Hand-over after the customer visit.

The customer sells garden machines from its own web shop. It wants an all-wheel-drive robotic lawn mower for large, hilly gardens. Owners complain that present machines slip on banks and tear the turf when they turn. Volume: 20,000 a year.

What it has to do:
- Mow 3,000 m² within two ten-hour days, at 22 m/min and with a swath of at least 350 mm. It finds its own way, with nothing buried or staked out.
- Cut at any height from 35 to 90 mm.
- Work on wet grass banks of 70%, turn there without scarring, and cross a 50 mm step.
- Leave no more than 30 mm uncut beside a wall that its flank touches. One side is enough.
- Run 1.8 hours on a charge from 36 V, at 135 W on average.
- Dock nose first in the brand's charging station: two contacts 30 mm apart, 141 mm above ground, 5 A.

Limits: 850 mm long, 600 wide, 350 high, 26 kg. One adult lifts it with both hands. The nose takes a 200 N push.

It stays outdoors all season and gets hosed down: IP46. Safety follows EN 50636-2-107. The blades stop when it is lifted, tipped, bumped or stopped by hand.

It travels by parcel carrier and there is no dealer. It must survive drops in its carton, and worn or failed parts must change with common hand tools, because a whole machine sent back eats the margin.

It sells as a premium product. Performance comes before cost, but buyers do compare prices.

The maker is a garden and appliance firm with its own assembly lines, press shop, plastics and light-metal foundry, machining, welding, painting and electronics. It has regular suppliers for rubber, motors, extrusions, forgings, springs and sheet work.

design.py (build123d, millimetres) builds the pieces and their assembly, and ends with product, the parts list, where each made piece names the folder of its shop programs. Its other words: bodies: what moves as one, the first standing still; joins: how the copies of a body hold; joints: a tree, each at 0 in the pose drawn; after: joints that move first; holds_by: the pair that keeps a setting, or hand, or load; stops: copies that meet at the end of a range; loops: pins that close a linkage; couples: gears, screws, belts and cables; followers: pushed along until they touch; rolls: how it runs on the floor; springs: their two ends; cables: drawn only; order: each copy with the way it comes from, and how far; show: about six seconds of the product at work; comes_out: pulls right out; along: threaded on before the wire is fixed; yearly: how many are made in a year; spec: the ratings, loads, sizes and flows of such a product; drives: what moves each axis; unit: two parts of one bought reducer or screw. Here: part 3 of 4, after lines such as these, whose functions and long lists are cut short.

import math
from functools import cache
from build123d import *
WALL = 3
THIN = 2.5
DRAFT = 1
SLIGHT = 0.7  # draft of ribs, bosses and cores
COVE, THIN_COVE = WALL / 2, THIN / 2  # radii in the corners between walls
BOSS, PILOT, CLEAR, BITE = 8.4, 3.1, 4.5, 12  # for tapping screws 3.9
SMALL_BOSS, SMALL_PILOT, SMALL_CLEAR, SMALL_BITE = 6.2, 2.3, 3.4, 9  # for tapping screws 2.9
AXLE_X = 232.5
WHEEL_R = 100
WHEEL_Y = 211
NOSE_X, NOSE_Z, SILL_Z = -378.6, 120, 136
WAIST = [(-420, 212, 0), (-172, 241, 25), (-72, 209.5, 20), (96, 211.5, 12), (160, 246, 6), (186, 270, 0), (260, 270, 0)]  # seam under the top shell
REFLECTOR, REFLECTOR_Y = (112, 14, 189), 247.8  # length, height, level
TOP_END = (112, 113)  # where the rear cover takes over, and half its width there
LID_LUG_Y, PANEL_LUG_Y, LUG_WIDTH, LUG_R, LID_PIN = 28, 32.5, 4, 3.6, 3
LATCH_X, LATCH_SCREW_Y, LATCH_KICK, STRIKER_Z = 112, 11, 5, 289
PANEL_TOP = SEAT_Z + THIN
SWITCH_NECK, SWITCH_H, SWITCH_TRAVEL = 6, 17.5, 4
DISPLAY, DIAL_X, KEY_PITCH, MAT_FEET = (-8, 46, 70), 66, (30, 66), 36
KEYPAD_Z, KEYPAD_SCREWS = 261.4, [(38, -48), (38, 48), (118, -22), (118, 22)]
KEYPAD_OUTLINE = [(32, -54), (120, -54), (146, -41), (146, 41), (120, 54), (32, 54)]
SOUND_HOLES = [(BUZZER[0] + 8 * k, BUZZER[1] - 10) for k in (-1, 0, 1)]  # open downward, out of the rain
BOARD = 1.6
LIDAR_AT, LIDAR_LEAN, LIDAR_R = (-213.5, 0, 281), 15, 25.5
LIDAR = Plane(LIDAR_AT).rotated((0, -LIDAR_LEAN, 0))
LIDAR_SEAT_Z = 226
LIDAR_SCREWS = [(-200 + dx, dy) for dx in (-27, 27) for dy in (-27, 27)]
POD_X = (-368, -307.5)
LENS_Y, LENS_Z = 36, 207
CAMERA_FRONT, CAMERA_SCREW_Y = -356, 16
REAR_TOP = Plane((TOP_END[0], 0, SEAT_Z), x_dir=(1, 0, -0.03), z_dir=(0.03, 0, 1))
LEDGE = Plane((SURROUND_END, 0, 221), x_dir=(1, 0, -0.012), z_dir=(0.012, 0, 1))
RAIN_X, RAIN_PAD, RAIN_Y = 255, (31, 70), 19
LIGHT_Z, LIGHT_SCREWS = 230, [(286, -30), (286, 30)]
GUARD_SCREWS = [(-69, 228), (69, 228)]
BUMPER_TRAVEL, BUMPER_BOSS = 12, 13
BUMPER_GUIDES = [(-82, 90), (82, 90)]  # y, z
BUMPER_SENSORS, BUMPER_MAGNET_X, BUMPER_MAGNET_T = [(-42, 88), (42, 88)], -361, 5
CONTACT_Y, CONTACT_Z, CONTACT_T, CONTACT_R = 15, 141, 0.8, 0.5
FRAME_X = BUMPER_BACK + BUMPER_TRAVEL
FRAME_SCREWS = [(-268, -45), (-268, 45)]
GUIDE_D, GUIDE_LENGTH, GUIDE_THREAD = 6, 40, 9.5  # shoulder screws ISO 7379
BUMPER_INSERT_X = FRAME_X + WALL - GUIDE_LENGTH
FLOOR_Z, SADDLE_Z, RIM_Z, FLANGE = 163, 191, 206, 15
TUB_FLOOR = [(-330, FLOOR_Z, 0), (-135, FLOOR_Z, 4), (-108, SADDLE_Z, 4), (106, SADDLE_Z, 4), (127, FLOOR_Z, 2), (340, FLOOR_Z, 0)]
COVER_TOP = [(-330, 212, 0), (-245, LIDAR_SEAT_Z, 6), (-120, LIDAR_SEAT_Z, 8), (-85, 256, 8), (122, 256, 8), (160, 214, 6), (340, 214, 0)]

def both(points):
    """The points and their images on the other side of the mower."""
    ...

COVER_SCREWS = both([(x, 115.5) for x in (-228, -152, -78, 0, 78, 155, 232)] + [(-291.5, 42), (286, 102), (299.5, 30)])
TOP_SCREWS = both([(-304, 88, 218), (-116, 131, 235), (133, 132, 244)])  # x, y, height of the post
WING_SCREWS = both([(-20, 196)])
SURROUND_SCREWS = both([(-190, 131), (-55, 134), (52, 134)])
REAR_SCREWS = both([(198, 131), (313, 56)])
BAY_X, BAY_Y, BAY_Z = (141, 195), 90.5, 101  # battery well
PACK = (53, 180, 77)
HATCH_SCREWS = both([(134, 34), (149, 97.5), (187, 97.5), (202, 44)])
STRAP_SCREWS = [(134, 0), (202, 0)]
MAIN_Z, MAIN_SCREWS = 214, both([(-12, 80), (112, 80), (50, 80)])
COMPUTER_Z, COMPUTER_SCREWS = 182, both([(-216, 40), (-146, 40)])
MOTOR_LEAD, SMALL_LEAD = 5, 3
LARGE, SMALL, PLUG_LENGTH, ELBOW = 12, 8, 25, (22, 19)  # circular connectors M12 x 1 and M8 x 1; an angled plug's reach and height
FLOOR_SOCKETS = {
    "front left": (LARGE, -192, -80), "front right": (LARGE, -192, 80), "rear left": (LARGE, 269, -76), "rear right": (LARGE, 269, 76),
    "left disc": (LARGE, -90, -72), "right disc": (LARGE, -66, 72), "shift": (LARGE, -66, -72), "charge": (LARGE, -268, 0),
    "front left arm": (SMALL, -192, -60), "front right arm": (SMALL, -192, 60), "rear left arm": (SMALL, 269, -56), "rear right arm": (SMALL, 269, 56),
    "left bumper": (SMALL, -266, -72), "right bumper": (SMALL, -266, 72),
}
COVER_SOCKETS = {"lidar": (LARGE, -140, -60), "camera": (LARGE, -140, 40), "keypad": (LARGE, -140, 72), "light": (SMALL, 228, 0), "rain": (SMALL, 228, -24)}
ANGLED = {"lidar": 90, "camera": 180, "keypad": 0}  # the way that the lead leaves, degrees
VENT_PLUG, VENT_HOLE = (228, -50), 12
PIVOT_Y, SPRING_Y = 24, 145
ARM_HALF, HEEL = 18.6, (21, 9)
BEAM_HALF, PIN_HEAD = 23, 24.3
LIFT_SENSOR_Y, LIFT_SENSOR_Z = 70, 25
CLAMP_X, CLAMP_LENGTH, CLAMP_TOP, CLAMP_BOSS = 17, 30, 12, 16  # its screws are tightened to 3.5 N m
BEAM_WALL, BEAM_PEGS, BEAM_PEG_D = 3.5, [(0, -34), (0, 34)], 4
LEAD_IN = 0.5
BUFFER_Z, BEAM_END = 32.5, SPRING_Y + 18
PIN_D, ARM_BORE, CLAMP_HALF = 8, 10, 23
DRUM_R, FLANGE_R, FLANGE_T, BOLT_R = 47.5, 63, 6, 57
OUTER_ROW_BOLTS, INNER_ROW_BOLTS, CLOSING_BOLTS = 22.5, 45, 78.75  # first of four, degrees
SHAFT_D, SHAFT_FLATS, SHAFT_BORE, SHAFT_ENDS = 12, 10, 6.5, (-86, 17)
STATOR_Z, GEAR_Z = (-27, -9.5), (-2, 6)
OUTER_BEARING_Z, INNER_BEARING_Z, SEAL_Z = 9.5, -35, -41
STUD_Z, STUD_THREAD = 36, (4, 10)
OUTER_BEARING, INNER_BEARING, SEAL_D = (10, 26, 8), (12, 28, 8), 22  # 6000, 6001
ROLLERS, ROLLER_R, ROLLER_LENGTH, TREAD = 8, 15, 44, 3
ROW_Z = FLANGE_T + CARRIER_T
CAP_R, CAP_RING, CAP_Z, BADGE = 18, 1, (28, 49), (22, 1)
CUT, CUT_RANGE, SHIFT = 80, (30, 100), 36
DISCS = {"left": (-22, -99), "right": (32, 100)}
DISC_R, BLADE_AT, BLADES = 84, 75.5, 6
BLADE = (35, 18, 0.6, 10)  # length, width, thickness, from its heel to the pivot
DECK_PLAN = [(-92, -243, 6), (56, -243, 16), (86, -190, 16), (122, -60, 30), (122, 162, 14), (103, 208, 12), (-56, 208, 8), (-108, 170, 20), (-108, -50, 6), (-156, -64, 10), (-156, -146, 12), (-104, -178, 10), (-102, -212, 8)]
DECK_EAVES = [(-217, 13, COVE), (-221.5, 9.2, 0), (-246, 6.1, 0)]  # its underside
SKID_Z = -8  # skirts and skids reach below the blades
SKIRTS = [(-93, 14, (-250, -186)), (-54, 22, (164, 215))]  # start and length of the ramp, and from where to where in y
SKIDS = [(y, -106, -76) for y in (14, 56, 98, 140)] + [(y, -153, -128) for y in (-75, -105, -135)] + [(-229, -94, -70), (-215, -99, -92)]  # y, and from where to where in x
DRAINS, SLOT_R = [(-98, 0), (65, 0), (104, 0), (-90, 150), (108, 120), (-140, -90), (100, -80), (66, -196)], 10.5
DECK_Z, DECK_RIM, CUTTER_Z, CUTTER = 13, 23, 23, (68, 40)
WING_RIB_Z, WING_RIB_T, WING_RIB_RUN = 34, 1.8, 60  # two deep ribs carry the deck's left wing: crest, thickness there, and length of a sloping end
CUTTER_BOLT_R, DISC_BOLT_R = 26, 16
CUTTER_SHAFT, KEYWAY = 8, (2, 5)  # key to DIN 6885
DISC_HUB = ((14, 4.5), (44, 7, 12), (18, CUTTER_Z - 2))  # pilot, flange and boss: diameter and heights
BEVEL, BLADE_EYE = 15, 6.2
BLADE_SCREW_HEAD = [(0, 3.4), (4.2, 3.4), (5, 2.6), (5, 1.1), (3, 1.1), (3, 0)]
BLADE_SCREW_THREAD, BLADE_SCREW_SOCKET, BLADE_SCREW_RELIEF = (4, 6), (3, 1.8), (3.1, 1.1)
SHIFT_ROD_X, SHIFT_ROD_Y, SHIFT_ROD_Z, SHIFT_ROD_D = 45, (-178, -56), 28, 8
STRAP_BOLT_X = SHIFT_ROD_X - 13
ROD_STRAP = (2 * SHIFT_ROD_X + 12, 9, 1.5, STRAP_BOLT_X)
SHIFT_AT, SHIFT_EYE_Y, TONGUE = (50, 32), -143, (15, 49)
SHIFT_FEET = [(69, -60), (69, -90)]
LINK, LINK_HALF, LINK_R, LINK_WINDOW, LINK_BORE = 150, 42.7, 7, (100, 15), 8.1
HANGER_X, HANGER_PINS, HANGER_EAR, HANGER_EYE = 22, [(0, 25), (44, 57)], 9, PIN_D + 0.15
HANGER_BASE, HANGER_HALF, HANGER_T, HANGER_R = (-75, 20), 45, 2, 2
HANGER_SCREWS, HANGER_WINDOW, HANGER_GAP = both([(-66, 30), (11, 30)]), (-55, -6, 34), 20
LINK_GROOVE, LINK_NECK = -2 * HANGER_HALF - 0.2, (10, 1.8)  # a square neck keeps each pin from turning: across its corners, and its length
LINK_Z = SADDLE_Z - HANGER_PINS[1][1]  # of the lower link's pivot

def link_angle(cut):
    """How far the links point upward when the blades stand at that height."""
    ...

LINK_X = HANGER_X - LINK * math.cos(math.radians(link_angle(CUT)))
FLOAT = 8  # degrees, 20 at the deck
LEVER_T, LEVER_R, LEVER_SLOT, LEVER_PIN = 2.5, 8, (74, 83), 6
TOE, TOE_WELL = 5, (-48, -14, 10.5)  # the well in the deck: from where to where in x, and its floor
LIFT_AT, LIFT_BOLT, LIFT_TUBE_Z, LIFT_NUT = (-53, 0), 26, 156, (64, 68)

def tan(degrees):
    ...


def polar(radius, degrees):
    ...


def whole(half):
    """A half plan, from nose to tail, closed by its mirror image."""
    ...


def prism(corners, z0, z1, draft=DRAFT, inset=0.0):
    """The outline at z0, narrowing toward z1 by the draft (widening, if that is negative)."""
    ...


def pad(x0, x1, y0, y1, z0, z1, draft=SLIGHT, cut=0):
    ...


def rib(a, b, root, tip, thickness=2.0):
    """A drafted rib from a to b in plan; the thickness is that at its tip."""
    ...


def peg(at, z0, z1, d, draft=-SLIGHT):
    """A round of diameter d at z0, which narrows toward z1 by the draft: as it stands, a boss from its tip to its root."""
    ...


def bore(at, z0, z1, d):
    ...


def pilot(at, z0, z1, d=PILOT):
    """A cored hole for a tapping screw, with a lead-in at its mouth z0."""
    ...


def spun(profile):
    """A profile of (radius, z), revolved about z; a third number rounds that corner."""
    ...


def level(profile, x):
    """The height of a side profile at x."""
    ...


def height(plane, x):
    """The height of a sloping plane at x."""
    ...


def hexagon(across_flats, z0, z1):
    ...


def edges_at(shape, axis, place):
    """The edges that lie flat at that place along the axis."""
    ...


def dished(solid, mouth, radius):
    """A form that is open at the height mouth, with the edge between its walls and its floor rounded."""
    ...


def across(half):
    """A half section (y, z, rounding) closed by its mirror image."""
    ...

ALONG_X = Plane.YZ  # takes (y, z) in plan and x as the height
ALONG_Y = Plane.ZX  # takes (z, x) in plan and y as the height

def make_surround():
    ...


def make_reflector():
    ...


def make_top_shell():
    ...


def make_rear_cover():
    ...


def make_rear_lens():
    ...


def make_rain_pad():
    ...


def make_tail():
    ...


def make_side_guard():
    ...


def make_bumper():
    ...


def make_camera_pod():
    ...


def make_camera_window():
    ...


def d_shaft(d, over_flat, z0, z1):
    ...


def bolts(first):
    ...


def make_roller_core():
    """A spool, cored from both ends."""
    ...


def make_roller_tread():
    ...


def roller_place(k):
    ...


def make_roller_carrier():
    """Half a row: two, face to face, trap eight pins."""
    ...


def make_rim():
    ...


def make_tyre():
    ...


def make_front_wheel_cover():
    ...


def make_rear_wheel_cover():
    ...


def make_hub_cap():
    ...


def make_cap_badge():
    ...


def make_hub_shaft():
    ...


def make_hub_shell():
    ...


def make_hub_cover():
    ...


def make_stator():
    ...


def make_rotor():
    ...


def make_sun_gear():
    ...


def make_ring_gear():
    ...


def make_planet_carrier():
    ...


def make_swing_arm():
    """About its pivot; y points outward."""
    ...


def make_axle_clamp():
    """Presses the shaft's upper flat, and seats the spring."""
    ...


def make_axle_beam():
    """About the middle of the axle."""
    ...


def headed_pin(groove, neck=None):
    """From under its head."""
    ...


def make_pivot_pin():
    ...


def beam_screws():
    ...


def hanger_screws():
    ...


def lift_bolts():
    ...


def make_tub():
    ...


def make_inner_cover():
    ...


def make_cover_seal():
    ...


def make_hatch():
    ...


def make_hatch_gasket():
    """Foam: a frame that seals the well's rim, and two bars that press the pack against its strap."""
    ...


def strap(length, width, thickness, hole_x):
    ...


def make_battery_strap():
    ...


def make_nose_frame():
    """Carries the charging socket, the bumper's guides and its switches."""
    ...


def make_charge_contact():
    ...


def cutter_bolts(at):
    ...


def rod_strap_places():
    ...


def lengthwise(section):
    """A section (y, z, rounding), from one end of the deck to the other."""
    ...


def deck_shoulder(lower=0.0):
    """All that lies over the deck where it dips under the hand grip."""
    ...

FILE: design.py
def deck_chamber():
    """The room under the deck."""
    return lengthwise([*DECK_EAVES, (DECK_EAVES[-1][0], -20, 0), (220, -20, 0), (220, DECK_Z, 0)])


def rim_gap():
    """Lets the lever through the deck's front rim."""
    return pad(-112, -100, -HANGER_GAP / 2, HANGER_GAP / 2, DECK_Z + WALL + 2, DECK_RIM + 1, -3)


def ramp(start, length, end):
    """What lies over a skid's sole and its rising front."""
    return Solid.extrude(Face(Wire.make_polygon([(x, -260, z) for x, z in ((start, DECK_Z + 1), (start, DECK_Z - 4), (start + length, SKID_Z), (end, SKID_Z), (end, DECK_Z + 1))])), (0, 520, 0))


def skid(y, start, end):
    """A ramped fin, coved into the deck on both sides."""
    sole, root = 1.1, 1.1 + (DECK_Z - SKID_Z) * tan(SLIGHT)
    half = [(sole, SKID_Z, 0), (root, DECK_Z, COVE), (root + 2, DECK_Z, 0), (root + 2, DECK_Z + 1, 0)]
    return Pos(0, y) * lengthwise(across(half)) & pad(start, end, y - 5, y + 5, SKID_Z, DECK_Z + 1, -SLIGHT) & ramp(start - 1, 0.7 * (end - start), end + 2)


def wing_rib(x, outer, inner):
    """Keeps the deck clear of the left disc's hub when a hump lifts its skirt; it falls toward the skirt and toward the right wing."""
    left, right, low = outer - 1, HANGER_HALF + THIN + 1, DECK_RIM - 1.5
    side_view = [(left, 0, 0), (left, low, 0), (left + WING_RIB_RUN, WING_RIB_Z, 0), (right - WING_RIB_RUN, WING_RIB_Z, 0), (right, low, 0), (right, 0, 0)]
    return rib((x, outer), (x, inner), DECK_Z + WALL - 1, WING_RIB_Z, WING_RIB_T) & lengthwise(side_view)


def make_deck():
    top, (lx, ly), right = DECK_Z + WALL, DISCS["left"], DISCS["right"]
    crest, r = SHIFT_ROD_Z + SHIFT_ROD_D / 2, SHIFT_ROD_D / 2
    seats = [(x + side * SHIFT_ROD_X, y) for x, y in rod_strap_places() for side in (-1, 1)]
    bosses = [((x + side * STRAP_BOLT_X, y), crest) for x, y in rod_strap_places() for side in (-1, 1)] + [(p, SHIFT_AT[1] - 3) for p in SHIFT_FEET]
    slot = lambda grow, z0, z1, draft: pad(lx - SLOT_R - grow, lx + SLOT_R + grow, ly - SHIFT - SLOT_R - grow, ly + SLOT_R + grow, z0, z1, draft, SLOT_R - 2 + grow)
    lane, (well_front, well_rear, well_floor) = HANGER_HALF + THIN, TOE_WELL
    cutting_room = dished(prism(DECK_PLAN, SKID_Z - 1, DECK_Z + 2, DRAFT, WALL) & deck_chamber(), SKID_Z - 1, THIN_COVE)
    with BuildPart() as chamber:
        add(deck_chamber())
        # a skirt along each side keeps toes out; its hem and the skids lift the deck over a hump
        add([(pad(-200, 200, *span, SKID_Z - 1, DECK_Z + 1, -DRAFT) & ramp(start, length, 150)) - cutting_room for start, length, span in SKIRTS], mode=Mode.SUBTRACT)
        add([skid(*place) for place in SKIDS], mode=Mode.SUBTRACT)
    with BuildPart() as tray:
        add(prism(DECK_PLAN, DECK_RIM + 1, top, 2, THIN))
        add(peg(right, CUTTER_Z, top - 1, 76, -25), mode=Mode.SUBTRACT)
        fillet(edges_at(tray, Axis.Z, top), THIN_COVE)
    with BuildPart() as deck:
        add(prism(DECK_PLAN, DECK_RIM, SKID_Z))
        add([chamber.part, tray.part], mode=Mode.SUBTRACT)
        add([
            *[rib(a, b, top - 1, DECK_RIM - 0.5) for a, b in (
                ((-106, -lane), (120.5, -lane)), ((-106, lane), (120.5, lane)), ((-57, -lane), (-57, -HANGER_GAP / 2)), ((-57, HANGER_GAP / 2), (-57, lane)), ((46, -lane), (46, lane)), ((-30, lane), (-30, 206)), ((94, lane), (94, 204)),
                ((-154.5, -105), (-92, -105)))],
            wing_rib(84, -188, lane), wing_rib(-92, -210, -lane),
            *[pad(x - r - THIN, x + r + THIN, y - 4.5, y + 4.5, crest, top - 1, -SLIGHT) for x, y in seats],
            *[peg(p, z, top - 1, BOSS) for p, z in bosses],
            slot(2, CUTTER_Z - WALL - 0.6, top - 1, -DRAFT),  # with the carriage's tongue, it shuts the clippings out
            pad(well_front - THIN, well_rear + THIN, -3 - THIN, 3 + THIN, well_floor - THIN, DECK_Z + 1, -DRAFT, 4),
        ])
        add([
            deck_shoulder(),
            rim_gap(),
            Pos(*right) * spun([(0, CUTTER_Z - WALL), (36, CUTTER_Z - WALL, COVE), (36 + 8 * tan(25), DECK_Z - 1), (0, DECK_Z - 1)]),
            bore(right, 0, 30, 24),
            *[bore(p, 0, 30, CLEAR) for p in cutter_bolts(right) + [(HANGER_X + x, y) for x, y in HANGER_SCREWS]],
            *[bore(p, DECK_Z - 1, top + 1, 5) for p in DRAINS],
            *[bore(p[:2], DECK_Z - 1, top + 1, 9) for p in (*WING_SCREWS, TOP_SCREWS[1])],  # let a driver reach the top shell's screws
            slot(0, CUTTER_Z, DECK_Z - 1, -DRAFT),
            pad(well_front, well_rear, -3, 3, well_floor, top + 1, -DRAFT, 2), bore((well_front + 5, 0), 0, top, 4),
            *[pilot(p, z, z - 13.5) for p, z in bosses],
            *[pad(lx + side * SHIFT_ROD_X - r - 0.03, lx + side * SHIFT_ROD_X + r + 0.03, SHIFT_ROD_Y[0] - 0.1, SHIFT_ROD_Y[1] + 0.1, SHIFT_ROD_Z - r, 40, -SLIGHT) for side in (-1, 1)],
            *[pad(x - r, x + r, y - 2, y + 2, SHIFT_ROD_Z - r - THIN, DECK_Z - 1, -DRAFT) for x, y in seats],
        ], mode=Mode.SUBTRACT)
    return deck.part


def make_rod_strap():
    return strap(*ROD_STRAP)


CARRIAGE_HALF = DISCS["left"][1] - rod_strap_places()[0][1] - 4.6 - SHIFT


def make_carriage():
    """About the left disc's axis."""
    low, half, seat = CUTTER_Z - WALL, CARRIAGE_HALF, SHIFT_AT[1] - 1.5
    x, y = SHIFT_AT[0] - DISCS["left"][0], SHIFT_EYE_Y - DISCS["left"][1]
    bracket = [(SHIFT_ROD_X, -14, 0), (SHIFT_ROD_X, 2 - half, 0), (SHIFT_ROD_X + 9, 2 - half, 0), (SHIFT_ROD_X + 12, y - 6, 4), (x + 6, y - 6, 4), (x + 6, y + 8, 4), (SHIFT_ROD_X + 14, -14, 4)]
    with BuildPart() as carriage:
        add([pad(-SHIFT_ROD_X - 6, SHIFT_ROD_X + 6, 0.5 - half, half - 0.5, low, CUTTER_Z, DRAFT, 2), pad(-TONGUE[0], TONGUE[0], -TONGUE[1], TONGUE[1], low, CUTTER_Z, DRAFT, 4), prism(bracket, low, CUTTER_Z)])
        add([pad(sx * SHIFT_ROD_X - 7, sx * SHIFT_ROD_X + 7, *sorted((sy * half, sy * (half - 8))), low, SHIFT_ROD_Z + 6.5, SLIGHT, 1.5) for sx in (-1, 1) for sy in (-1, 1)])
        add([rib((SHIFT_ROD_X + 6, 4 - half), (x, y), low + 1, seat - 3, 2.2), peg((x, y), seat, low + 1, SMALL_BOSS)])
        add([ALONG_Y * bore((SHIFT_ROD_Z, side * SHIFT_ROD_X), -50, 50, SHIFT_ROD_D + 0.25) - pad(-60, 60, 8.5 - half, half - 8.5, 0, 50, 0) for side in (-1, 1)], mode=Mode.SUBTRACT)
        add([bore((0, 0), 0, 30, 24), pilot((x, y), seat, low + 1.5, SMALL_PILOT)] + [bore(p, 0, 30, CLEAR) for p in cutter_bolts((0, 0))], mode=Mode.SUBTRACT)
    return carriage.part


def hanger_cheek():
    """Corners (x, z, radius) of a cheek, from the front end of its foot round to the rear one."""
    (front, rear), (x, z), ear = HANGER_BASE, HANGER_PINS[1], HANGER_EAR
    return [(front, 14, 4), (-8, HANGER_PINS[0][1] + ear + 2, 20), (x - 4, z + ear, 8), (x + ear, z + ear, 8), (x + ear, z - 4, 8), (rear, 12, 6)]


def make_hanger():
    """A channel; z = 0 is the outside of its base."""
    (front, rear), (x0, x1, half) = HANGER_BASE, HANGER_WINDOW
    corners = hanger_cheek()
    with BuildPart() as hanger:
        with BuildSketch(Plane.XZ):
            Polygon((rear, 0), *[c[:2] for c in reversed(corners)], (front, 0), align=None)
            for x, z, radius in corners:
                fillet(vertices().sort_by_distance((x, z, 0))[0], radius)
            with Locations(*HANGER_PINS):
                Circle(HANGER_EYE / 2, mode=Mode.SUBTRACT)
        extrude(amount=HANGER_HALF, both=True)
        with BuildSketch(Plane.YZ):
            RectangleRounded(2 * HANGER_HALF, 100, HANGER_R + HANGER_T, align=(Align.CENTER, Align.MIN))
            with Locations((0, HANGER_T)):
                RectangleRounded(2 * (HANGER_HALF - HANGER_T), 90, HANGER_R, align=(Align.CENTER, Align.MIN), mode=Mode.SUBTRACT)
        extrude(amount=100, both=True, mode=Mode.INTERSECT)
        with BuildSketch():
            with Locations(((x0 + x1) / 2, 0)):
                RectangleRounded(x1 - x0, 2 * half, 8)
            with Locations(*HANGER_SCREWS):
                Circle(CLEAR / 2)
            with Locations((front, 0)):
                Rectangle(2 * (x0 - front) + 2, HANGER_GAP)
        extrude(amount=HANGER_T, mode=Mode.SUBTRACT)
        with BuildSketch(Plane.XZ), Locations(*HANGER_PINS):
            RectangleRounded(HANGER_EYE + 0.05, HANGER_EYE + 0.05, 1)
        extrude(amount=HANGER_HALF, mode=Mode.SUBTRACT)
    return hanger.part


def link_cores(x, d):
    """Two drafted pins, which meet in the middle at that diameter."""
    return [ALONG_Y * peg((0, x), 0, side * (LINK_HALF + 3), d, -0.6) for side in (-1, 1)]


def link_moulding():
    (depth, gap), half, r = LINK_WINDOW, LINK_HALF - 0.2, LINK_R
    bays = [(r, LINK / 4 - 1.2), (LINK / 4 + 1.2, LINK / 2 - r), (LINK / 2 + r, depth), (depth + THIN, LINK - r)]
    pockets = [(*bay, *sorted((side * (gap + THIN), side * (half - THIN)))) for bay in bays for side in (-1, 1)] + [(*bays[-1], -gap, gap)]
    fork = whole([(LINK - 3, half, 0), (3, half, 0), (3, gap, 0), (depth, gap, 0)])
    with BuildPart() as link:
        for side in (-1, 1):
            add(prism(fork, 0, side * r))
            add([pad(*p, side * r, side * WALL / 2, DRAFT, 2) for p in pockets], mode=Mode.SUBTRACT)
        add([ALONG_Y * bore((0, x), -LINK_HALF, LINK_HALF, 2 * r - 0.2) for x in (0, LINK)])
        add([pad(-r - 1, r + 1, -LEVER_T / 2 - 0.2, LEVER_T / 2 + 0.2, 0, side * (r + 1), -DRAFT) for side in (-1, 1)], mode=Mode.SUBTRACT)
        add(link_cores(LINK / 2, LEVER_PIN + 1.6), mode=Mode.SUBTRACT)  # the way in for the lever's pin
        split(bisect_by=ALONG_X.offset(LINK + r - 0.4), keep=Keep.BOTTOM)  # land for the gate
    return link.part


def make_link():
    """A ribbed fork, about its front pin."""
    with BuildPart() as link:
        add(link_moulding())
        add([ALONG_Y * bore((0, x), -50, 50, LINK_BORE) for x in (0, LINK)], mode=Mode.SUBTRACT)
    return link.part


def lever_outline():
    """Corners (x, z, radius): the link rests on the toe, and floats up as far as the hook."""
    depth, r = LINK_WINDOW[0], LEVER_R
    raised = lambda x, z: tuple(Vector(x, z).rotate(Axis.Z, FLOAT))[:2]
    return [
        (-r, -r, 7), (depth - 20, -r, 10), (depth - 10, -LINK_R - TOE, 10), (depth + 8, -LINK_R - TOE, 2), (depth + 8, -LINK_R, 1), (depth - 3, -LINK_R, 1.5),
        (*raised(depth - 1, LINK_R), 0.6), (*raised(depth + 8, LINK_R), 1), (*raised(depth + 8, LINK_R + 6), 2), (*raised(depth - 7, LINK_R + 6), 4), (depth - 11, r, 4), (-r, r, 7),
    ]


def make_lever():
    corners = lever_outline()
    with BuildPart() as lever:
        with BuildSketch():
            Polygon(*[c[:2] for c in corners], align=None)
            for x, z, radius in corners:
                fillet(vertices().sort_by_distance((x, z, 0))[0], radius)
            Circle(HANGER_EYE / 2, mode=Mode.SUBTRACT)
            with Locations((sum(LEVER_SLOT) / 2, 0)):
                SlotCenterToCenter(LEVER_SLOT[1] - LEVER_SLOT[0], LEVER_PIN + 0.15, mode=Mode.SUBTRACT)
        extrude(amount=LEVER_T)
    return lever.part


def make_link_pin():
    return headed_pin(LINK_GROOVE, LINK_NECK)


def make_disc_hub():
    (centring, low), (flange, seat, back), (boss, top) = [(d / 2, *z) for d, *z in DISC_HUB]
    with BuildPart() as hub:
        with BuildSketch(Plane.XZ):
            Polygon((0, low), (centring - 0.5, low), (centring, low + 0.5), (centring, seat), (flange - 0.5, seat), (flange, seat + 0.5), (flange, back - 0.5), (flange - 0.5, back),
                    (boss, back), (boss, top - 0.5), (boss - 0.5, top), (CUTTER_SHAFT / 2 + LEAD_IN, top), (0, top - CUTTER_SHAFT / 2 - LEAD_IN), align=None)
        revolve()
        add([bore((0, 0), low, top, CUTTER_SHAFT), pad(0, KEYWAY[1], -KEYWAY[0] / 2, KEYWAY[0] / 2, low, top, 0)], mode=Mode.SUBTRACT)
        add([bore(polar(DISC_BOLT_R, 120 * k), seat, back, 4) for k in range(3)], mode=Mode.SUBTRACT)
    return hub.part


def make_disc():
    pivots = [polar(BLADE_AT, 360 / BLADES * k) for k in range(BLADES)]
    with BuildPart() as disc:
        with BuildSketch(Plane.XZ):
            Polygon((7.1, 4), (25, 4), (32, 1.5), (DISC_R - 1.5, 1.5), (DISC_R, 3), (DISC_R + 0.2, 8), (DISC_R - 2, 8), (DISC_R - 2.2, 4), (33, 4), (25, 7), (7.1, 7), align=None)
        revolve()
        add([rib(polar(27, a), polar(DISC_R - 1, a), 3.5, 7.5, 1.8) for a in range(30, 360, 60)] + [spun([(50, 3), (52.2, 3), (52.1, 7.5), (50.1, 7.5)])])
        add([s for p in pivots for s in (peg(p, 9, 3, 10), peg(p, 0.9, 3, 10, 0))])
        add([bore(p, 0, 10, 5) for p in pivots] + [bore(polar(DISC_BOLT_R, 120 * k), 0, 10, CLEAR) for k in range(3)], mode=Mode.SUBTRACT)
    return disc.part


def make_blade():
    """About its pivot; both long edges cut."""
    length, width, thickness, heel = BLADE
    with BuildPart() as blade:
        with BuildSketch(Plane.YZ.offset(-heel)):
            Trapezoid(width, thickness, BEVEL, align=(Align.CENTER, Align.MIN))
        extrude(amount=length)
        Cylinder(BLADE_EYE / 2, 5, mode=Mode.SUBTRACT)
    return blade.part


def make_blade_screw():
    """An M4 shoulder screw; z = 0 is the end of its shoulder."""
    (d, length), (across_flats, depth), (neck, relief) = BLADE_SCREW_THREAD, BLADE_SCREW_SOCKET, BLADE_SCREW_RELIEF
    with BuildPart() as screw:
        with BuildSketch(Plane.XZ):
            Polygon(*BLADE_SCREW_HEAD, (neck / 2, 0), (neck / 2, -relief), (d / 2, -relief), (d / 2, -length), (0, -length), align=None)
        revolve()
        with BuildSketch(Plane.XY.offset(BLADE_SCREW_HEAD[0][1])):
            RegularPolygon(across_flats / 2, 6, major_radius=False)
        extrude(amount=-depth, mode=Mode.SUBTRACT)
    return screw.part


# ---------------------------------------------------------------- circuit boards

MAIN_OUTLINE = [(-18, -86), (118, -86), (118, 86), (-18, 86)]
LIGHT_OUTLINE = [(276, -80), (304, -80), (304, 80), (276, 80)]
BOARD_HOLE, LUG_SLOT, ENCODER_LUGS = 3.2, (2.8, 1.5), [(DIAL_X, -5.6), (DIAL_X, 5.6)]
LIGHT_PLUG = (282, 0)
PLUGS = {  # on the main board
    "front left": (14, -69), "left disc": (50, -69), "rear left": (86, -69), "front right": (14, 69), "right disc": (50, 69), "rear right": (86, 69),
    "computer": (-10, -54), "shift": (-10, -32), "lift": (-10, -12), "keypad": (-10, 32), "charge": (-10, 56),
    "left bumper": (-11, 4), "right bumper": (-11, 16), "front left arm": (-3, 4), "front right arm": (-3, 16), "rear left arm": (111, -42), "rear right arm": (111, -31),
    "battery": (108, 20), "pack data": (110, 40), "rain": (111, -52), "light": (111, -61),
}


def bare_board(corners, holes, slots=()):
    with BuildPart() as board:
        with BuildSketch():
            Polygon(*corners, align=None)
            with Locations(*holes):
                Circle(BOARD_HOLE / 2, mode=Mode.SUBTRACT)
            for at in slots:
                with Locations(at):
                    SlotOverall(*LUG_SLOT, mode=Mode.SUBTRACT)
        extrude(amount=BOARD)
    return board.part


def make_main_board():
    return bare_board(MAIN_OUTLINE, MAIN_SCREWS)


def make_keypad_board():
    return bare_board(KEYPAD_OUTLINE, KEYPAD_SCREWS + SOUND_HOLES, ENCODER_LUGS)


def make_light_board():
    return bare_board(LIGHT_OUTLINE, LIGHT_SCREWS)


# ---------------------------------------------------------------- bought parts, to their outer sizes


def solid_of(*shapes, less=()):
    with BuildPart() as part:
        add(list(shapes))
        if less:
            add(list(less), mode=Mode.SUBTRACT)
    return part.part


def sleeve(inside, outside, z0, z1):
    return solid_of(spun([(inside / 2, z0), (outside / 2, z0), (outside / 2, z1), (inside / 2, z1)]))


@cache
def tapping_screw(d, length):
    head, tall = 0.95 * d, 0.83 * d
    return solid_of(spun([(0, -length), (0.1 * d, -length), (d / 2, 0.8 * d - length), (d / 2, 0), (head, 0), (head, 0.55 * tall), (0.65 * head, tall), (0, tall)]), less=[hexagon(0.7 * d, tall / 2, tall)])


@cache
def button_screw(d, length):
    head, tall = {3: 2.85, 4: 3.8, 5: 4.75, 6: 5.25}[d], 0.55 * d
    return solid_of(spun([(0, -length), (d / 2, -length), (d / 2, 0), (head, 0), (head, 0.2 * tall), (0.8 * head, 0.65 * tall), (0.45 * head, tall), (0, tall)]), less=[hexagon(0.63 * d, 0.4 * tall, tall)])


@cache
def cap_screw(d, length):
    head = {4: 3.5, 5: 4.25}[d]
    return solid_of(spun([(0, -length), (d / 2, -length), (d / 2, 0), (head, 0), (head, d), (0, d)]), less=[hexagon(d - 1, d / 2, d)])


@cache
def sunk_screw(d, length):
    return solid_of(spun([(0, -length), (d / 2, -length), (d / 2, -0.62 * d), (1.12 * d, 0), (0, 0)]), less=[hexagon(0.63 * d, -0.44 * d, 0)])


@cache
def shoulder_screw():
    return solid_of(spun([(0, -GUIDE_LENGTH - GUIDE_THREAD), (2.5, -GUIDE_LENGTH - GUIDE_THREAD), (2.5, -GUIDE_LENGTH), (GUIDE_D / 2, -GUIDE_LENGTH), (GUIDE_D / 2, 0), (5, 0), (5, 4.5), (0, 4.5)]), less=[hexagon(3, 2, 4.5)])


@cache
def dowel(d, length):
    return solid_of(spun([(0, 0), (0.4 * d, 0), (d / 2, 0.1 * d), (d / 2, length - 0.1 * d), (0.4 * d, length), (0, length)]))


def bearing_rings(inside, outside, width):
    between = inside + 0.32 * (outside - inside)
    return sleeve(inside, between, 0, width), sleeve(between + 0.1, outside, 0, width)


def o_ring(inside, cord):
    return solid_of(Solid.make_torus((inside + cord) / 2, cord / 2))


def e_clip():
    return solid_of(sleeve(7, 14, 0, 0.9), less=[pad(0, 8, -2.9, 2.9, -1, 2, 0)])


def nut(d, across_flats, tall):
    return solid_of(hexagon(across_flats, 0, tall), less=[bore((0, 0), 0, tall, d)])


def flanged_bush():
    """z = 0 is the underside of its flange."""
    inside, outside = PIN_D / 2 + 0.02, ARM_BORE / 2 + 0.04
    return solid_of(spun([(inside, -5), (outside - 0.4, -5), (outside, -4.2), (outside, 0), (7.5, 0), (7.5, 1), (inside + 0.4, 1), (inside, 0.6)]))


def make_vent_plug():
    """Wider than its hole in a wall of 3; z = 0 is the wall's upper face."""
    hole = VENT_HOLE / 2
    return solid_of(spun([(0, -WALL - 1.5), (hole + 1, -WALL - 1.5), (hole + 1, -WALL), (hole + 0.5, -WALL), (hole + 0.5, 0), (hole + 2, 0), (hole + 2, 1.5), (0, 1.5)]))


def socket(d):
    """Its flange and seal lie inside a wall of 3; z = 0 is the wall's outer face."""
    r = d / 2
    return solid_of(spun([(0, -11), (r - 1, -11), (r - 1, -6), (r + 3, -6), (r + 3, -WALL), (r, -WALL), (r, 10.5), (r - 0.5, 11), (0, 11)]))


def cable_plug(d, angled=False):
    r = d / 2
    coupling = spun([(r, 5), (r + 1.5, 5), (r + 1.5, 14), (r, 14), (r - (0 if angled else 1.5), PLUG_LENGTH), (0, PLUG_LENGTH), (0, 11), (r, 11)])
    return solid_of(coupling, *[ALONG_X * bore((0, ELBOW[1]), 0, ELBOW[0], d - 3)] * angled)


def bonded_seal(inside, between, outside):
    """Its steel ring, and the rubber lip that stands proud of it."""
    return sleeve(between, outside, 0, 1), sleeve(inside, between, -0.14, 1.14)


def make_buffer():
    return solid_of(spun([(0, -10), (6, -10), (7.5, 0), (2.5, 0), (2.6, BEAM_WALL), (3.2, BEAM_WALL), (1.5, BEAM_WALL + 3), (0, BEAM_WALL + 3)]))


def make_hall_switch():
    return solid_of(pad(-12, 12, -5, 5, 0, 6, 0, 2), less=[bore((0, 0), 0, 6, 3.2), bore((0, 0), WALL, 6, 6.2)])


def make_pack():
    """27 cells 18650, 9 in series, with their management board in one case."""
    return solid_of(pad(-PACK[0] / 2, PACK[0] / 2, -PACK[1] / 2, PACK[1] / 2, 0, PACK[2], 0, 6), pad(-9, 7, 40, 62, PACK[2] - 1, PACK[2] + 8, 0, 2))


def make_computer():
    fins = [pad(-208, -154, y - 0.8, y + 0.8, 6, 20, 0) for y in range(-30, 31, 6)]
    return solid_of(pad(-222, -140, -46, 46, 0, BOARD, 0), pad(-208, -154, -31, 31, 1, 8, 0), pad(-151, -141, -30, 30, 1, 9, 0), *fins, less=[bore(p, -1, 3, BOARD_HOLE) for p in COMPUTER_SCREWS])


def make_lidar():
    x0, x1 = LIDAR_SCREWS[0][0] - 6, LIDAR_SCREWS[-1][0] + 6
    dome = LIDAR * (Solid.make_sphere(LIDAR_R) & pad(-30, 30, -30, 30, -9, 22.5, 0))
    neck = LIDAR * spun([(0, -48), (23, -48), (23, -9), (LIDAR_R + 0.2, -9), (LIDAR_R + 0.2, 5), (0, 5)])
    ring = LIDAR * spun([(8, 22), (9.5, 22), (9.5, 23), (8, 23)])
    return solid_of(pad(x0, x1, -33, 33, LIDAR_SEAT_Z, LIDAR_SEAT_Z + WALL, 0, 5), bore(((x0 + x1) / 2, 0), LIDAR_SEAT_Z, LIDAR_SEAT_Z + 17, 60), dome, neck,
                    less=[ring, LIDAR * bore((0, 0), -20, 15, 32.2), LIDAR * bore((0, 0), -65, -19, 4), *[bore(p, 220, 235, CLEAR) for p in LIDAR_SCREWS]])


def make_lidar_rotor():
    return solid_of(bore((0, 0), -19.9, 14.9, 32), less=[Rot(0, 45, 0) * pad(-30, 30, -9, 9, 4, 30, 0)])


def make_camera():
    back = POD_X[1] + 0.5
    body = ALONG_X * pad(-47, 47, LENS_Z - 11, LENS_Z + 11, CAMERA_FRONT + 2, back - 8, 0, 4)
    pads = [ALONG_X * bore((y, LENS_Z), CAMERA_FRONT, back, 9) for y in (-CAMERA_SCREW_Y, CAMERA_SCREW_Y)]
    lenses = [ALONG_X * bore((y, LENS_Z), CAMERA_FRONT - 4, CAMERA_FRONT + 3, 14) for y in (-LENS_Y, LENS_Y)]
    return solid_of(body, *pads, *lenses, less=[ALONG_X * bore((y, LENS_Z), x, x + 9, 3) for y in (-CAMERA_SCREW_Y, CAMERA_SCREW_Y) for x in (CAMERA_FRONT, back - 9)])


def make_cutter_motor():
    d, tall = CUTTER
    case = spun([(6.1, CUTTER_Z), (d / 2, CUTTER_Z), (d / 2, CUTTER_Z + tall - 4), (d / 2 - 4, CUTTER_Z + tall), (0, CUTTER_Z + tall), (0, CUTTER_Z + tall - 3), (6.1, CUTTER_Z + tall - 3),
                 (6.1, CUTTER_Z + tall - 9), (19.4, CUTTER_Z + tall - 9), (19.4, CUTTER_Z + 9), (6.1, CUTTER_Z + 9)])
    return solid_of(case, less=[bore(p, CUTTER_Z, CUTTER_Z + 8, 4) for p in cutter_bolts((0, 0))])


def make_cutter_rotor():
    top = CUTTER_Z + CUTTER[1]
    shaft = spun([(2.5, 5), (3.5, 5), (3.98, 5.5), (3.98, CUTTER_Z - 2), (6.05, CUTTER_Z - 2), (6.05, CUTTER_Z + 9.1), (19, CUTTER_Z + 9.1), (19, top - 9.1), (6.05, top - 9.1), (6.05, top - 3.1), (0, top - 3.1), (0, 17), (2.5, 17)])
    return solid_of(shaft, pad(3, 4.8, -0.98, 0.98, 7, 19, 0))


def lift_pin_z(cut):
    return LINK_Z + (LIFT_AT[0] - LINK_X) * tan(link_angle(cut))


def make_lift_motor():
    flange = prism([(0, -LIFT_BOLT - 10, 10), (26, 0, 16), (0, LIFT_BOLT + 10, 10), (-26, 0, 16)], SADDLE_Z - 5, SADDLE_Z, 0)
    return solid_of(flange, bore((0, 0), SADDLE_Z - 5, SADDLE_Z, 46), bore((0, 0), LIFT_TUBE_Z, SADDLE_Z, 22), bore((0, 0), SADDLE_Z, SADDLE_Z + 26, 37), bore((0, 0), SADDLE_Z, SADDLE_Z + 58, 33),
                    less=[bore((0, 0), 150, SADDLE_Z, 12.1), bore((0, 0), *[lift_pin_z(cut) + z for cut, z in zip(CUT_RANGE, LIFT_NUT)], 16.1), *[bore((0, side * LIFT_BOLT), 180, 195, 4) for side in (-1, 1)]])


def make_lift_rod():
    """About the pin in its fork."""
    slit = pad(-8, 8, -LEVER_T / 2 - 0.3, LEVER_T / 2 + 0.3, -8, 14.5, 0)
    return solid_of(pad(-6, 6, -7, 7, -7, 17, 0, 2), bore((0, 0), 16, LIFT_NUT[1], 12), bore((0, 0), *LIFT_NUT, 16), less=[slit, ALONG_Y * bore((0, 0), -8, 8, LEVER_PIN - 0.02)])

def make_shift_motor():
    x, z = SHIFT_AT
    return solid_of(ALONG_Y * bore((z, x), -100, -50, 25), ALONG_Y * bore((z, x), SHIFT_EYE_Y + 11, -99, 16), pad(x + 8, x + 25, -96, -54, z - 3, z, 0, 3),
                    less=[ALONG_Y * bore((z, x), SHIFT_EYE_Y, -84, 8.1), *[bore(p, 0, 50, CLEAR) for p in SHIFT_FEET]])


def make_shift_ram():
    (x, z), y = SHIFT_AT, SHIFT_EYE_Y
    return solid_of(ALONG_Y * bore((z, x), y + 5, -85, 8), pad(x - 3.6, x + 3.6, y - 4.5, y + 6, z - 1.5, z + 1.5, 0, 1), less=[bore((x, y), 0, 50, SMALL_CLEAR)])


def hinge_pin(lug_y):
    """Knurled at one end."""
    r, knurl, length = LID_PIN / 2, LID_PIN / 2 + 0.07, 2 * lug_y + LUG_WIDTH + 2
    return solid_of(spun([(0, 0), (r - 0.3, 0), (r, 0.5), (r, length - 5.3), (knurl, length - 5), (knurl, length), (0, length)]))


def make_latch():
    holes = [bore((0, side * LATCH_SCREW_Y), 0, 2, SMALL_CLEAR) for side in (-1, 1)]
    return solid_of(pad(-5, 5, -LATCH_SCREW_Y - 4, LATCH_SCREW_Y + 4, 0, 2, 0, 3), pad(-6.5, 6.5, -6.5, 6.5, 0, 10, 0, 2), less=[bore((0, 0), 0.5, 10, 8.1), bore((0, 0), 0.5, 3.2 + LATCH_KICK, 10.1), *holes])


def make_latch_plunger():
    return solid_of(bore((0, 0), 2.2, 3.2, 10), bore((0, 0), 2.2, STRIKER_Z - 0.8 - PANEL_TOP, 8))


def make_encoder():
    return solid_of(pad(-6, 6, -6, 6, 0, 6.5, 0), bore((0, 0), 6, 11, 7.2), less=[bore((0, 0), 2, 12, 6.1), bore((0, 0), 2, 4.1, 9.2)])


def make_encoder_shaft():
    return solid_of(bore((0, 0), 2.05, 4.05, 9), bore((0, 0), 3, 12.5, 6), d_shaft(6, 4.5, 12, 22.5))


def make_stop_switch():
    return solid_of(pad(-5, 5, -4, 4, 0, 8.8, 0), bore((0, 0), 8, SWITCH_H - SWITCH_TRAVEL - 0.2, SWITCH_NECK), less=[bore((0, 0), 4, SWITCH_H, 3.1), bore((0, 0), 7.1 - SWITCH_TRAVEL, 8, 5.1)])


def make_stop_button():
    return solid_of(bore((0, 0), 7.1, 8, 5), bore((0, 0), 7.5, SWITCH_H, 3))


# ---------------------------------------------------------------- where things stand

CORNER_NAMES = ["front left", "front right", "rear left", "rear right"]
CORNERS = [Pos(x, 0, WHEEL_R) * Rot(0, 0, turn) for x in (-AXLE_X, AXLE_X) for turn in (180, 0)]
ARMS = [corner * Pos(0, PIVOT_Y, 0) for corner in CORNERS]
HUBS = [corner * Pos(0, WHEEL_Y, 0) * Rot(-90, 0, 0) for corner in CORNERS]
ROWS = [hub * Pos(0, 0, z) * Rot(0, 0, turn) for hub in HUBS[:2] for z, turn in ((ROW_Z, 0), (-ROW_Z, 180 / ROLLERS))]
ROLLER_PLACES = [row * roller_place(k) for row in ROWS for k in range(ROLLERS)]
DECK = Pos(0, 0, CUT)
CUTTERS = [DECK * Pos(*at) for at in DISCS.values()]
BLADE_PLACES = [cutter * Rot(0, 0, 360 / BLADES * k) * Pos(BLADE_AT, 0) for cutter in CUTTERS for k in range(BLADES)]
RAIN = REAR_TOP.location * Pos(RAIN_X - TOP_END[0], 0, 0)
KEYPAD_TOP = KEYPAD_Z + BOARD
OVER = Rot(180, 0, 0)  # turns a screw to point upward
AFT, AHEAD = Rot(0, -90, 0), Rot(0, 90, 0)  # turn a screw to point at the tail, or at the nose
SUSPENSION_SPRING = {"wire": 2, "outer": 24, "active_coils": 5.5, "free_length": 64, "fitted_length": FLOOR_Z - WHEEL_R - BEAM_WALL - CLAMP_TOP}
BUMPER_SPRING = {"wire": 0.9, "outer": 9.6, "active_coils": 7, "free_length": 29, "fitted_length": GUIDE_LENGTH - BUMPER_BOSS - WALL}
KEY_SPRING = {"wire": 0.7, "outer": 9, "active_coils": 6, "free_length": 24, "fitted_length": 19.5}
HANGERS = [Pos(LINK_X + HANGER_PINS[1][0], 0, SADDLE_Z) * Rot(0, 180, 0), DECK * Pos(HANGER_X, 0, DECK_Z + WALL)]
LINK_PINS = [(hanger * Pos(x, 0, z)).position for hanger, pins in zip(HANGERS, (HANGER_PINS[::-1], HANGER_PINS)) for x, z in pins]  # lower and upper; on the tub, then on the deck
LINKS = [Pos(pin) * Rot(0, -link_angle(CUT), 0) for pin in LINK_PINS[:2]]
LIFT_PIN = Pos(*LIFT_AT, lift_pin_z(CUT))
SOCKETS = {  # size and place; z points out of the tub
    **{name: (d, Pos(x, y, level(TUB_FLOOR, x)) * OVER) for name, (d, x, y) in FLOOR_SOCKETS.items()},
    **{name: (d, Pos(x, y, level(COVER_TOP, x)) * Rot(0, 0, ANGLED.get(name, 0))) for name, (d, x, y) in COVER_SOCKETS.items()},
}


def socket_places(size, names=SOCKETS):
    return [SOCKETS[name][1] for name in names if SOCKETS[name][0] == size]


def coil(spring):
    return sleeve(spring["outer"] - 2 * spring["wire"], spring["outer"], 0, spring["fitted_length"])


def make_suspension_spring():
    return coil(SUSPENSION_SPRING)


def make_bumper_spring():
    return coil(BUMPER_SPRING)


def make_key_spring():
    return coil(KEY_SPRING)


if __name__ == "__main__":
    surround, top_shell, rear_cover, rear_lens, tail, guard, reflector = make_surround(), make_top_shell(), make_rear_cover(), make_rear_lens(), make_tail(), make_side_guard(), make_reflector()
    tread, core, carrier, rim, tyre = make_roller_tread(), make_roller_core(), make_roller_carrier(), make_rim(), make_tyre()
    front_cover, rear_wheel_cover, cap, badge = make_front_wheel_cover(), make_rear_wheel_cover(), make_hub_cap(), make_cap_badge()
    shaft, hub_shell, hub_cover, stator, rotor = make_hub_shaft(), make_hub_shell(), make_hub_cover(), make_stator(), make_rotor()
    sun, ring_gear, planets, hall_board = make_sun_gear(), make_ring_gear(), make_planet_carrier(), sleeve(40, 76, STATOR_Z[0] + 0.5, STATOR_Z[0] + 2)
    inboard, outboard, rotor_bearing = bearing_rings(*INNER_BEARING), bearing_rings(*OUTER_BEARING), bearing_rings(12, 21, 5)
    lip_seal, hub_o_ring, lead_seal = sleeve(SHAFT_D, SEAL_D + 0.08, SEAL_Z, SEAL_Z + 5), o_ring(91, 2), sleeve(MOTOR_LEAD, SHAFT_BORE + 0.36, SHAFT_ENDS[0], SHAFT_ENDS[0] + 8)
    arm, clamp, beam, pivot_pin, clip, buffer = make_swing_arm(), make_axle_clamp(), make_axle_beam(), make_pivot_pin(), e_clip(), make_buffer()
    arm_bush, magnet, hall_switch, hanger, link, link_pin = flanged_bush(), solid_of(bore((0, 0), 0, 3, 6)), make_hall_switch(), make_hanger(), make_link(), make_link_pin()
    big_spring, bumper_spring, key_spring = make_suspension_spring(), make_bumper_spring(), make_key_spring()
    rod_strap, disc_hub, disc, blade, blade_screw = make_rod_strap(), make_disc_hub(), make_disc(), make_blade(), make_blade_screw()
    cutter_motor, cutter_rotor, contact = make_cutter_motor(), make_cutter_rotor(), make_charge_contact()
    (large_socket, large_nut, large_plug), (small_socket, small_nut, small_plug) = [(socket(d), nut(d, d + 3, 3), cable_plug(d)) for d in (LARGE, SMALL)]
    angled_plug, hanger_nut = cable_plug(LARGE, True), nut(4, 7, 3.2)
    insert, long_insert, washer5, motor_seal = sleeve(4, 5, -6, 0), sleeve(5, 6, -GUIDE_THREAD, 0), sleeve(5.3, 10, 0, 1), bonded_seal(4.5, 5.4, 7)
    stop_switch, stop_button, screw, small_screw = make_stop_switch(), make_stop_button(), tapping_screw(3.9, 13), tapping_screw(2.9, 9.5)
    assembly = Compound(children=[
        # chassis
        Location() * make_tub(),  # Tub-1
        Location() * make_cover_seal(),  # Cover seal-1
        Location() * make_inner_cover(),  # Inner cover-1
        *[Pos(*p, RIM_Z + WALL) * screw for p in COVER_SCREWS],  # Cover screw
        *[place * large_socket for place in socket_places(LARGE)],  # Large socket
        *[place * large_nut for place in socket_places(LARGE)],  # Large nut
        *[place * large_plug for place in socket_places(LARGE, FLOOR_SOCKETS)],  # Large plug
        *[place * angled_plug for place in socket_places(LARGE, ANGLED)],  # Angled plug
        *[place * small_socket for place in socket_places(SMALL)],  # Small socket
        *[place * small_nut for place in socket_places(SMALL)],  # Small nut
        *[place * small_plug for place in socket_places(SMALL)],  # Small plug
        Pos(*VENT_PLUG, level(COVER_TOP, VENT_PLUG[0])) * make_vent_plug(),  # Vent plug-1
        # battery and boards
        Pos(sum(BAY_X) / 2, 0, BAY_Z) * make_pack(),  # Battery-1
        Pos(sum(BAY_X) / 2, 0, BAY_Z + PACK[2]) * make_battery_strap(),  # Battery strap-1
        *[Pos(*p, BAY_Z + PACK[2] + 1.5) * screw for p in STRAP_SCREWS],  # Strap screw
        Pos(sum(BAY_X) / 2, 0, BAY_Z - 2) * make_hatch_gasket(),  # Hatch gasket-1
        Location() * make_hatch(),  # Hatch-1
        *[Pos(*p, BAY_Z) * OVER * insert for p in HATCH_SCREWS],  # Hatch insert
        *[Pos(*p, BAY_Z - 2 - WALL) * OVER * button_screw(4, 10) for p in HATCH_SCREWS],  # Hatch screw
        Pos(0, 0, MAIN_Z) * make_main_board(),  # Main board-1
        *[Pos(*p, MAIN_Z + BOARD) * small_screw for p in MAIN_SCREWS],  # Main board screw
        Pos(0, 0, COMPUTER_Z) * make_computer(),  # Computer-1
        *[Pos(*p, COMPUTER_Z + BOARD) * small_screw for p in COMPUTER_SCREWS],  # Computer screw
        Location() * make_lidar(),  # LiDAR-1
        LIDAR.location * make_lidar_rotor(),  # LiDAR mirror-1
        *[Pos(*p, LIDAR_SEAT_Z + WALL) * screw for p in LIDAR_SCREWS],  # LiDAR screw
        # suspension
        *[Pos(x, 0, WHEEL_R) * beam for x in (-AXLE_X, AXLE_X)],  # Axle beam
        *[Pos(*p, FLOOR_Z - BEAM_WALL) * OVER * tapping_screw(4.8, 16) for p in beam_screws()],  # Beam screw
        *[c * Pos(0, SPRING_Y, BUFFER_Z) * buffer for c in CORNERS],  # Buffer
        *[c * Pos(0, SPRING_Y, CLAMP_TOP) * big_spring for c in CORNERS],  # Suspension spring
        *[a * arm for a in ARMS],  # Swing arm
        *[a * Pos(side * (ARM_HALF - 0.05), 0, 0) * Rot(0, side * 90, 0) * arm_bush for a in ARMS for side in (-1, 1)],  # Arm bush
        *[Pos(a.position) * Pos(math.copysign(PIN_HEAD, a.position.X), 0, 0) * (AFT if a.position.X < 0 else AHEAD) * pivot_pin for a in ARMS],  # Pivot pin
        *[Pos(a.position) * Pos(-math.copysign(PIN_HEAD + 0.92, a.position.X), 0, 0) * (AFT if a.position.X < 0 else Rot(180, 0, 0) * AHEAD) * clip for a in ARMS],  # Pivot clip
        *[c * Pos(0, SPRING_Y, 0) * clamp for c in CORNERS],  # Axle clamp
        *[c * Pos(side * CLAMP_X, SPRING_Y, CLAMP_TOP) * cap_screw(5, 20) for c in CORNERS for side in (-1, 1)],  # Clamp screw
        *[c * Pos(0, LIFT_SENSOR_Y, HEEL[1] - 3) * magnet for c in CORNERS],  # Arm magnet
        *[c * Pos(0, LIFT_SENSOR_Y, LIFT_SENSOR_Z) * OVER * hall_switch for c in CORNERS],  # Wheel switch
        *[c * Pos(0, LIFT_SENSOR_Y, LIFT_SENSOR_Z - WALL) * OVER * button_screw(3, 8) for c in CORNERS],  # Wheel switch screw
        # hub motors
        *[h * shaft for h in HUBS],  # Hub shaft
        *[h * stator for h in HUBS],  # Stator
        *[h * hall_board for h in HUBS],  # Hall board
        *[h * rotor for h in HUBS],  # Rotor
        *[h * Pos(0, 0, STATOR_Z[1]) * rotor_bearing[0] for h in HUBS],  # Rotor bearing inner
        *[h * Pos(0, 0, STATOR_Z[1]) * rotor_bearing[1] for h in HUBS],  # Rotor bearing outer
        *[h * sun for h in HUBS],  # Sun gear
        *[h * planets for h in HUBS],  # Planet carrier
        *[h * ring_gear for h in HUBS],  # Ring gear
        *[h * Pos(0, 0, OUTER_BEARING_Z) * outboard[0] for h in HUBS],  # Outboard bearing inner
        *[h * Pos(0, 0, OUTER_BEARING_Z) * outboard[1] for h in HUBS],  # Outboard bearing outer
        *[h * Pos(0, 0, INNER_BEARING_Z) * inboard[0] for h in HUBS],  # Inboard bearing inner
        *[h * Pos(0, 0, INNER_BEARING_Z) * inboard[1] for h in HUBS],  # Inboard bearing outer
        *[h * hub_shell for h in HUBS],  # Hub shell
        *[h * Pos(0, 0, -0.75) * hub_o_ring for h in HUBS],  # Hub O-ring
        *[h * hub_cover for h in HUBS],  # Hub cover
        *[h * lip_seal for h in HUBS],  # Lip seal
        *[h * lead_seal for h in HUBS],  # Lead seal
        *[h * Pos(*p, -FLANGE_T) * OVER * sunk_screw(4, 10) for h in HUBS for p in bolts(CLOSING_BOLTS)],  # Hub screw
        # wheels
        *[row * half * carrier for row in ROWS for half in (Location(), OVER)],  # Roller carrier
        *[r * Pos(0, 0, -30) * dowel(4, 60) for r in ROLLER_PLACES],  # Roller pin
        *[r * core for r in ROLLER_PLACES],  # Roller core
        *[r * tread for r in ROLLER_PLACES],  # Roller tread
        *[h * Pos(*p, way * (ROW_Z + 4)) * Rot(90 - 90 * way, 0, 0) * cap_screw(4, 25) for h in HUBS[:2] for way, first in ((1, OUTER_ROW_BOLTS), (-1, INNER_ROW_BOLTS)) for p in bolts(first)],  # Carrier screw
        *[h * rim for h in HUBS[2:]],  # Rim
        *[h * tyre for h in HUBS[2:]],  # Tyre
        *[h * Pos(*p, FLANGE_T + 3.5) * button_screw(4, 8) for h in HUBS[2:] for p in bolts(OUTER_ROW_BOLTS)],  # Rim screw
        *[h * Rot(0, 0, -90) * front_cover for h in HUBS[:2]],  # Front wheel cover
        *[h * Rot(0, 0, -90) * rear_wheel_cover for h in HUBS[2:]],  # Rear wheel cover
        *[h * Pos(0, 0, STUD_Z + THIN) * button_screw(4, 10) for h in HUBS],  # Wheel cover screw
        *[h * Rot(0, 0, -90) * cap for h in HUBS],  # Hub cap
        *[h * Pos(0, 0, CAP_Z[1] - 0.8) * badge for h in HUBS],  # Cap badge
        # lift
        Pos(*LIFT_AT) * make_lift_motor(),  # Lift motor-1
        LIFT_PIN * make_lift_rod(),  # Lift rod-1
        LIFT_PIN * Pos(0, 7, 0) * Rot(90, 0, 0) * sleeve(LEVER_PIN - 2, LEVER_PIN, 0, 14),  # Lift pin-1
        Pos(*LIFT_AT, SADDLE_Z + 0.75) * o_ring(37, 2),  # Lift O-ring-1
        *[Pos(*p, SADDLE_Z + WALL) * motor_seal[0] for p in lift_bolts()],  # Lift motor seal
        *[Pos(*p, SADDLE_Z + WALL) * motor_seal[1] for p in lift_bolts()],  # Lift motor seal lip
        *[Pos(*p, SADDLE_Z + WALL + 1) * button_screw(4, 8) for p in lift_bolts()],  # Lift motor screw
        *[place * hanger for place in HANGERS],  # Hanger
        *[Pos(*p, SADDLE_Z - HANGER_T) * OVER * screw for p in hanger_screws()],  # Hanger screw
        *[HANGERS[1] * Pos(*p, -WALL) * OVER * button_screw(4, 10) for p in HANGER_SCREWS],  # Deck screw
        *[HANGERS[1] * Pos(*p, HANGER_T) * hanger_nut for p in HANGER_SCREWS],  # Deck nut
        *[place * link for place in LINKS],  # Link
        LINKS[0] * Pos(0, LEVER_T / 2, 0) * Rot(90, 0, 0) * make_lever(),  # Lever-1
        *[Pos(pin) * Pos(0, LINK_GROOVE / 2, 0) * Rot(90, 0, 0) * link_pin for pin in LINK_PINS],  # Link pin
        *[Pos(pin) * Pos(0, 0.02 - LINK_GROOVE / 2, 0) * Rot(-90, 0, 180) * clip for pin in LINK_PINS],  # Link clip
        # deck
        DECK * make_deck(),  # Deck-1
        CUTTERS[0] * make_carriage(),  # Carriage-1
        *[DECK * Pos(DISCS["left"][0] + side * SHIFT_ROD_X, SHIFT_ROD_Y[1], SHIFT_ROD_Z) * Rot(90, 0, 0) * dowel(SHIFT_ROD_D, SHIFT_ROD_Y[1] - SHIFT_ROD_Y[0]) for side in (-1, 1)],  # Shift rod
        *[DECK * Pos(*p, SHIFT_ROD_Z + SHIFT_ROD_D / 2) * rod_strap for p in rod_strap_places()],  # Rod strap
        *[DECK * Pos(x + side * STRAP_BOLT_X, y, SHIFT_ROD_Z + SHIFT_ROD_D / 2 + 1.5) * screw for x, y in rod_strap_places() for side in (-1, 1)],  # Rod strap screw
        DECK * make_shift_motor(),  # Shift motor-1
        DECK * make_shift_ram(),  # Shift ram-1
        *[DECK * Pos(*p, SHIFT_AT[1]) * screw for p in SHIFT_FEET],  # Shift motor screw
        DECK * Pos(SHIFT_AT[0], SHIFT_EYE_Y, SHIFT_AT[1] + 1.5) * small_screw,  # Shift ram screw-1
        *[c * cutter_motor for c in CUTTERS],  # Cutter motor
        *[c * cutter_rotor for c in CUTTERS],  # Cutter rotor
        *[c * Pos(*p, CUTTER_Z - WALL) * OVER * button_screw(4, 10) for c in CUTTERS for p in cutter_bolts((0, 0))],  # Cutter screw
        *[c * disc_hub for c in CUTTERS],  # Disc hub
        *[c * Pos(0, 0, DISC_HUB[0][1] - 1) * washer5 for c in CUTTERS],  # Disc hub washer
        *[c * Pos(0, 0, DISC_HUB[0][1] - 1) * OVER * button_screw(5, 10) for c in CUTTERS],  # Disc hub screw
        *[c * disc for c in CUTTERS],  # Disc
        *[c * Pos(*polar(DISC_BOLT_R, 120 * k), 4) * OVER * button_screw(4, 8) for c in CUTTERS for k in range(3)],  # Disc screw
        *[b * Pos(0, 0, 0.9) * OVER * insert for b in BLADE_PLACES],  # Blade insert
        *[b * blade for b in BLADE_PLACES],  # Blade
        *[b * Pos(0, 0, 0.9) * OVER * blade_screw for b in BLADE_PLACES],  # Blade screw
        # nose
        Location() * make_nose_frame(),  # Nose frame-1
        *[Pos(*p, FLOOR_Z - WALL - 0.18) * OVER * screw for p in FRAME_SCREWS],  # Frame screw
        *[Pos(FRAME_X - CONTACT_R, y, CONTACT_Z) * contact for y in (-CONTACT_Y, CONTACT_Y)],  # Charge contact
        Location() * make_bumper(),  # Bumper-1
        *[Pos(FRAME_X + WALL, *p) * AHEAD * shoulder_screw() for p in BUMPER_GUIDES],  # Bumper pin
        *[Pos(FRAME_X - BUMPER_BOSS, *p) * AFT * bumper_spring for p in BUMPER_GUIDES],  # Bumper spring
        *[Pos(BUMPER_INSERT_X, *p) * AHEAD * long_insert for p in BUMPER_GUIDES],  # Bumper insert
        *[Pos(BUMPER_MAGNET_X, *p) * AHEAD * sleeve(3.2, 10, 0, BUMPER_MAGNET_T) for p in BUMPER_SENSORS],  # Bumper magnet
        *[Pos(BUMPER_MAGNET_X + BUMPER_MAGNET_T, *p) * AHEAD * tapping_screw(2.9, 13) for p in BUMPER_SENSORS],  # Magnet screw
        *[Pos(FRAME_X, *p) * AFT * Rot(0, 0, 90) * hall_switch for p in BUMPER_SENSORS],  # Bumper switch
        *[Pos(FRAME_X - WALL, *p) * AFT * small_screw for p in BUMPER_SENSORS],  # Bumper switch screw
        # body
        Location() * surround,  # Surround-1
        *[Pos(*p, RIM_Z + WALL) * screw for p in SURROUND_SCREWS],  # Surround screw
        *[Rot(0, 0, turn) * guard for turn in (180, 0)],  # Side guard
        *[Pos(*p, SILL_Z + WALL) * screw for p in both(GUARD_SCREWS)],  # Guard screw
        *[Rot(0, 0, turn) * Pos(0, REFLECTOR_Y, REFLECTOR[2]) * Rot(-90, 0, 0) * reflector for turn in (180, 0)],  # Reflector
        Location() * make_camera(),  # Camera-1
        *[Pos(POD_X[1] + 3.7, y, LENS_Z) * AHEAD * button_screw(3, 10) for y in (-CAMERA_SCREW_Y, CAMERA_SCREW_Y)],  # Camera screw
        Location() * make_camera_pod(),  # Camera pod-1
        *[Pos(CAMERA_FRONT - 2, y, LENS_Z) * AFT * button_screw(3, 8) for y in (-CAMERA_SCREW_Y, CAMERA_SCREW_Y)],  # Pod screw
        Location() * make_camera_window(),  # Camera window-1
        Location() * tail,  # Tail-1
        Location() * rear_cover,  # Rear cover-1
        *[Pos(*p, height(LEDGE, p[0]) - 2 * WALL) * OVER * tapping_screw(3.9, 16) for p in REAR_SCREWS],  # Rear screw
        Location() * rear_lens,  # Rear lens-1
        Pos(0, 0, LIGHT_Z) * make_light_board(),  # Light board-1
        *[Pos(*p, LIGHT_Z) * OVER * small_screw for p in LIGHT_SCREWS],  # Light board screw
        RAIN * make_rain_pad(),  # Rain pad-1
        *[RAIN * Pos(0, -RAIN_Y + y, -7.4) * dowel(3, 10) for y in (-3.2, 3.2)],  # Rain electrode
        Location() * top_shell,  # Top shell-1
        *[Pos(x, y, z - WALL) * OVER * screw for x, y, z in TOP_SCREWS],  # Top screw
        *[Pos(*p, level(WAIST, p[0]) - WALL - 0.05) * OVER * screw for p in WING_SCREWS],  # Top screw
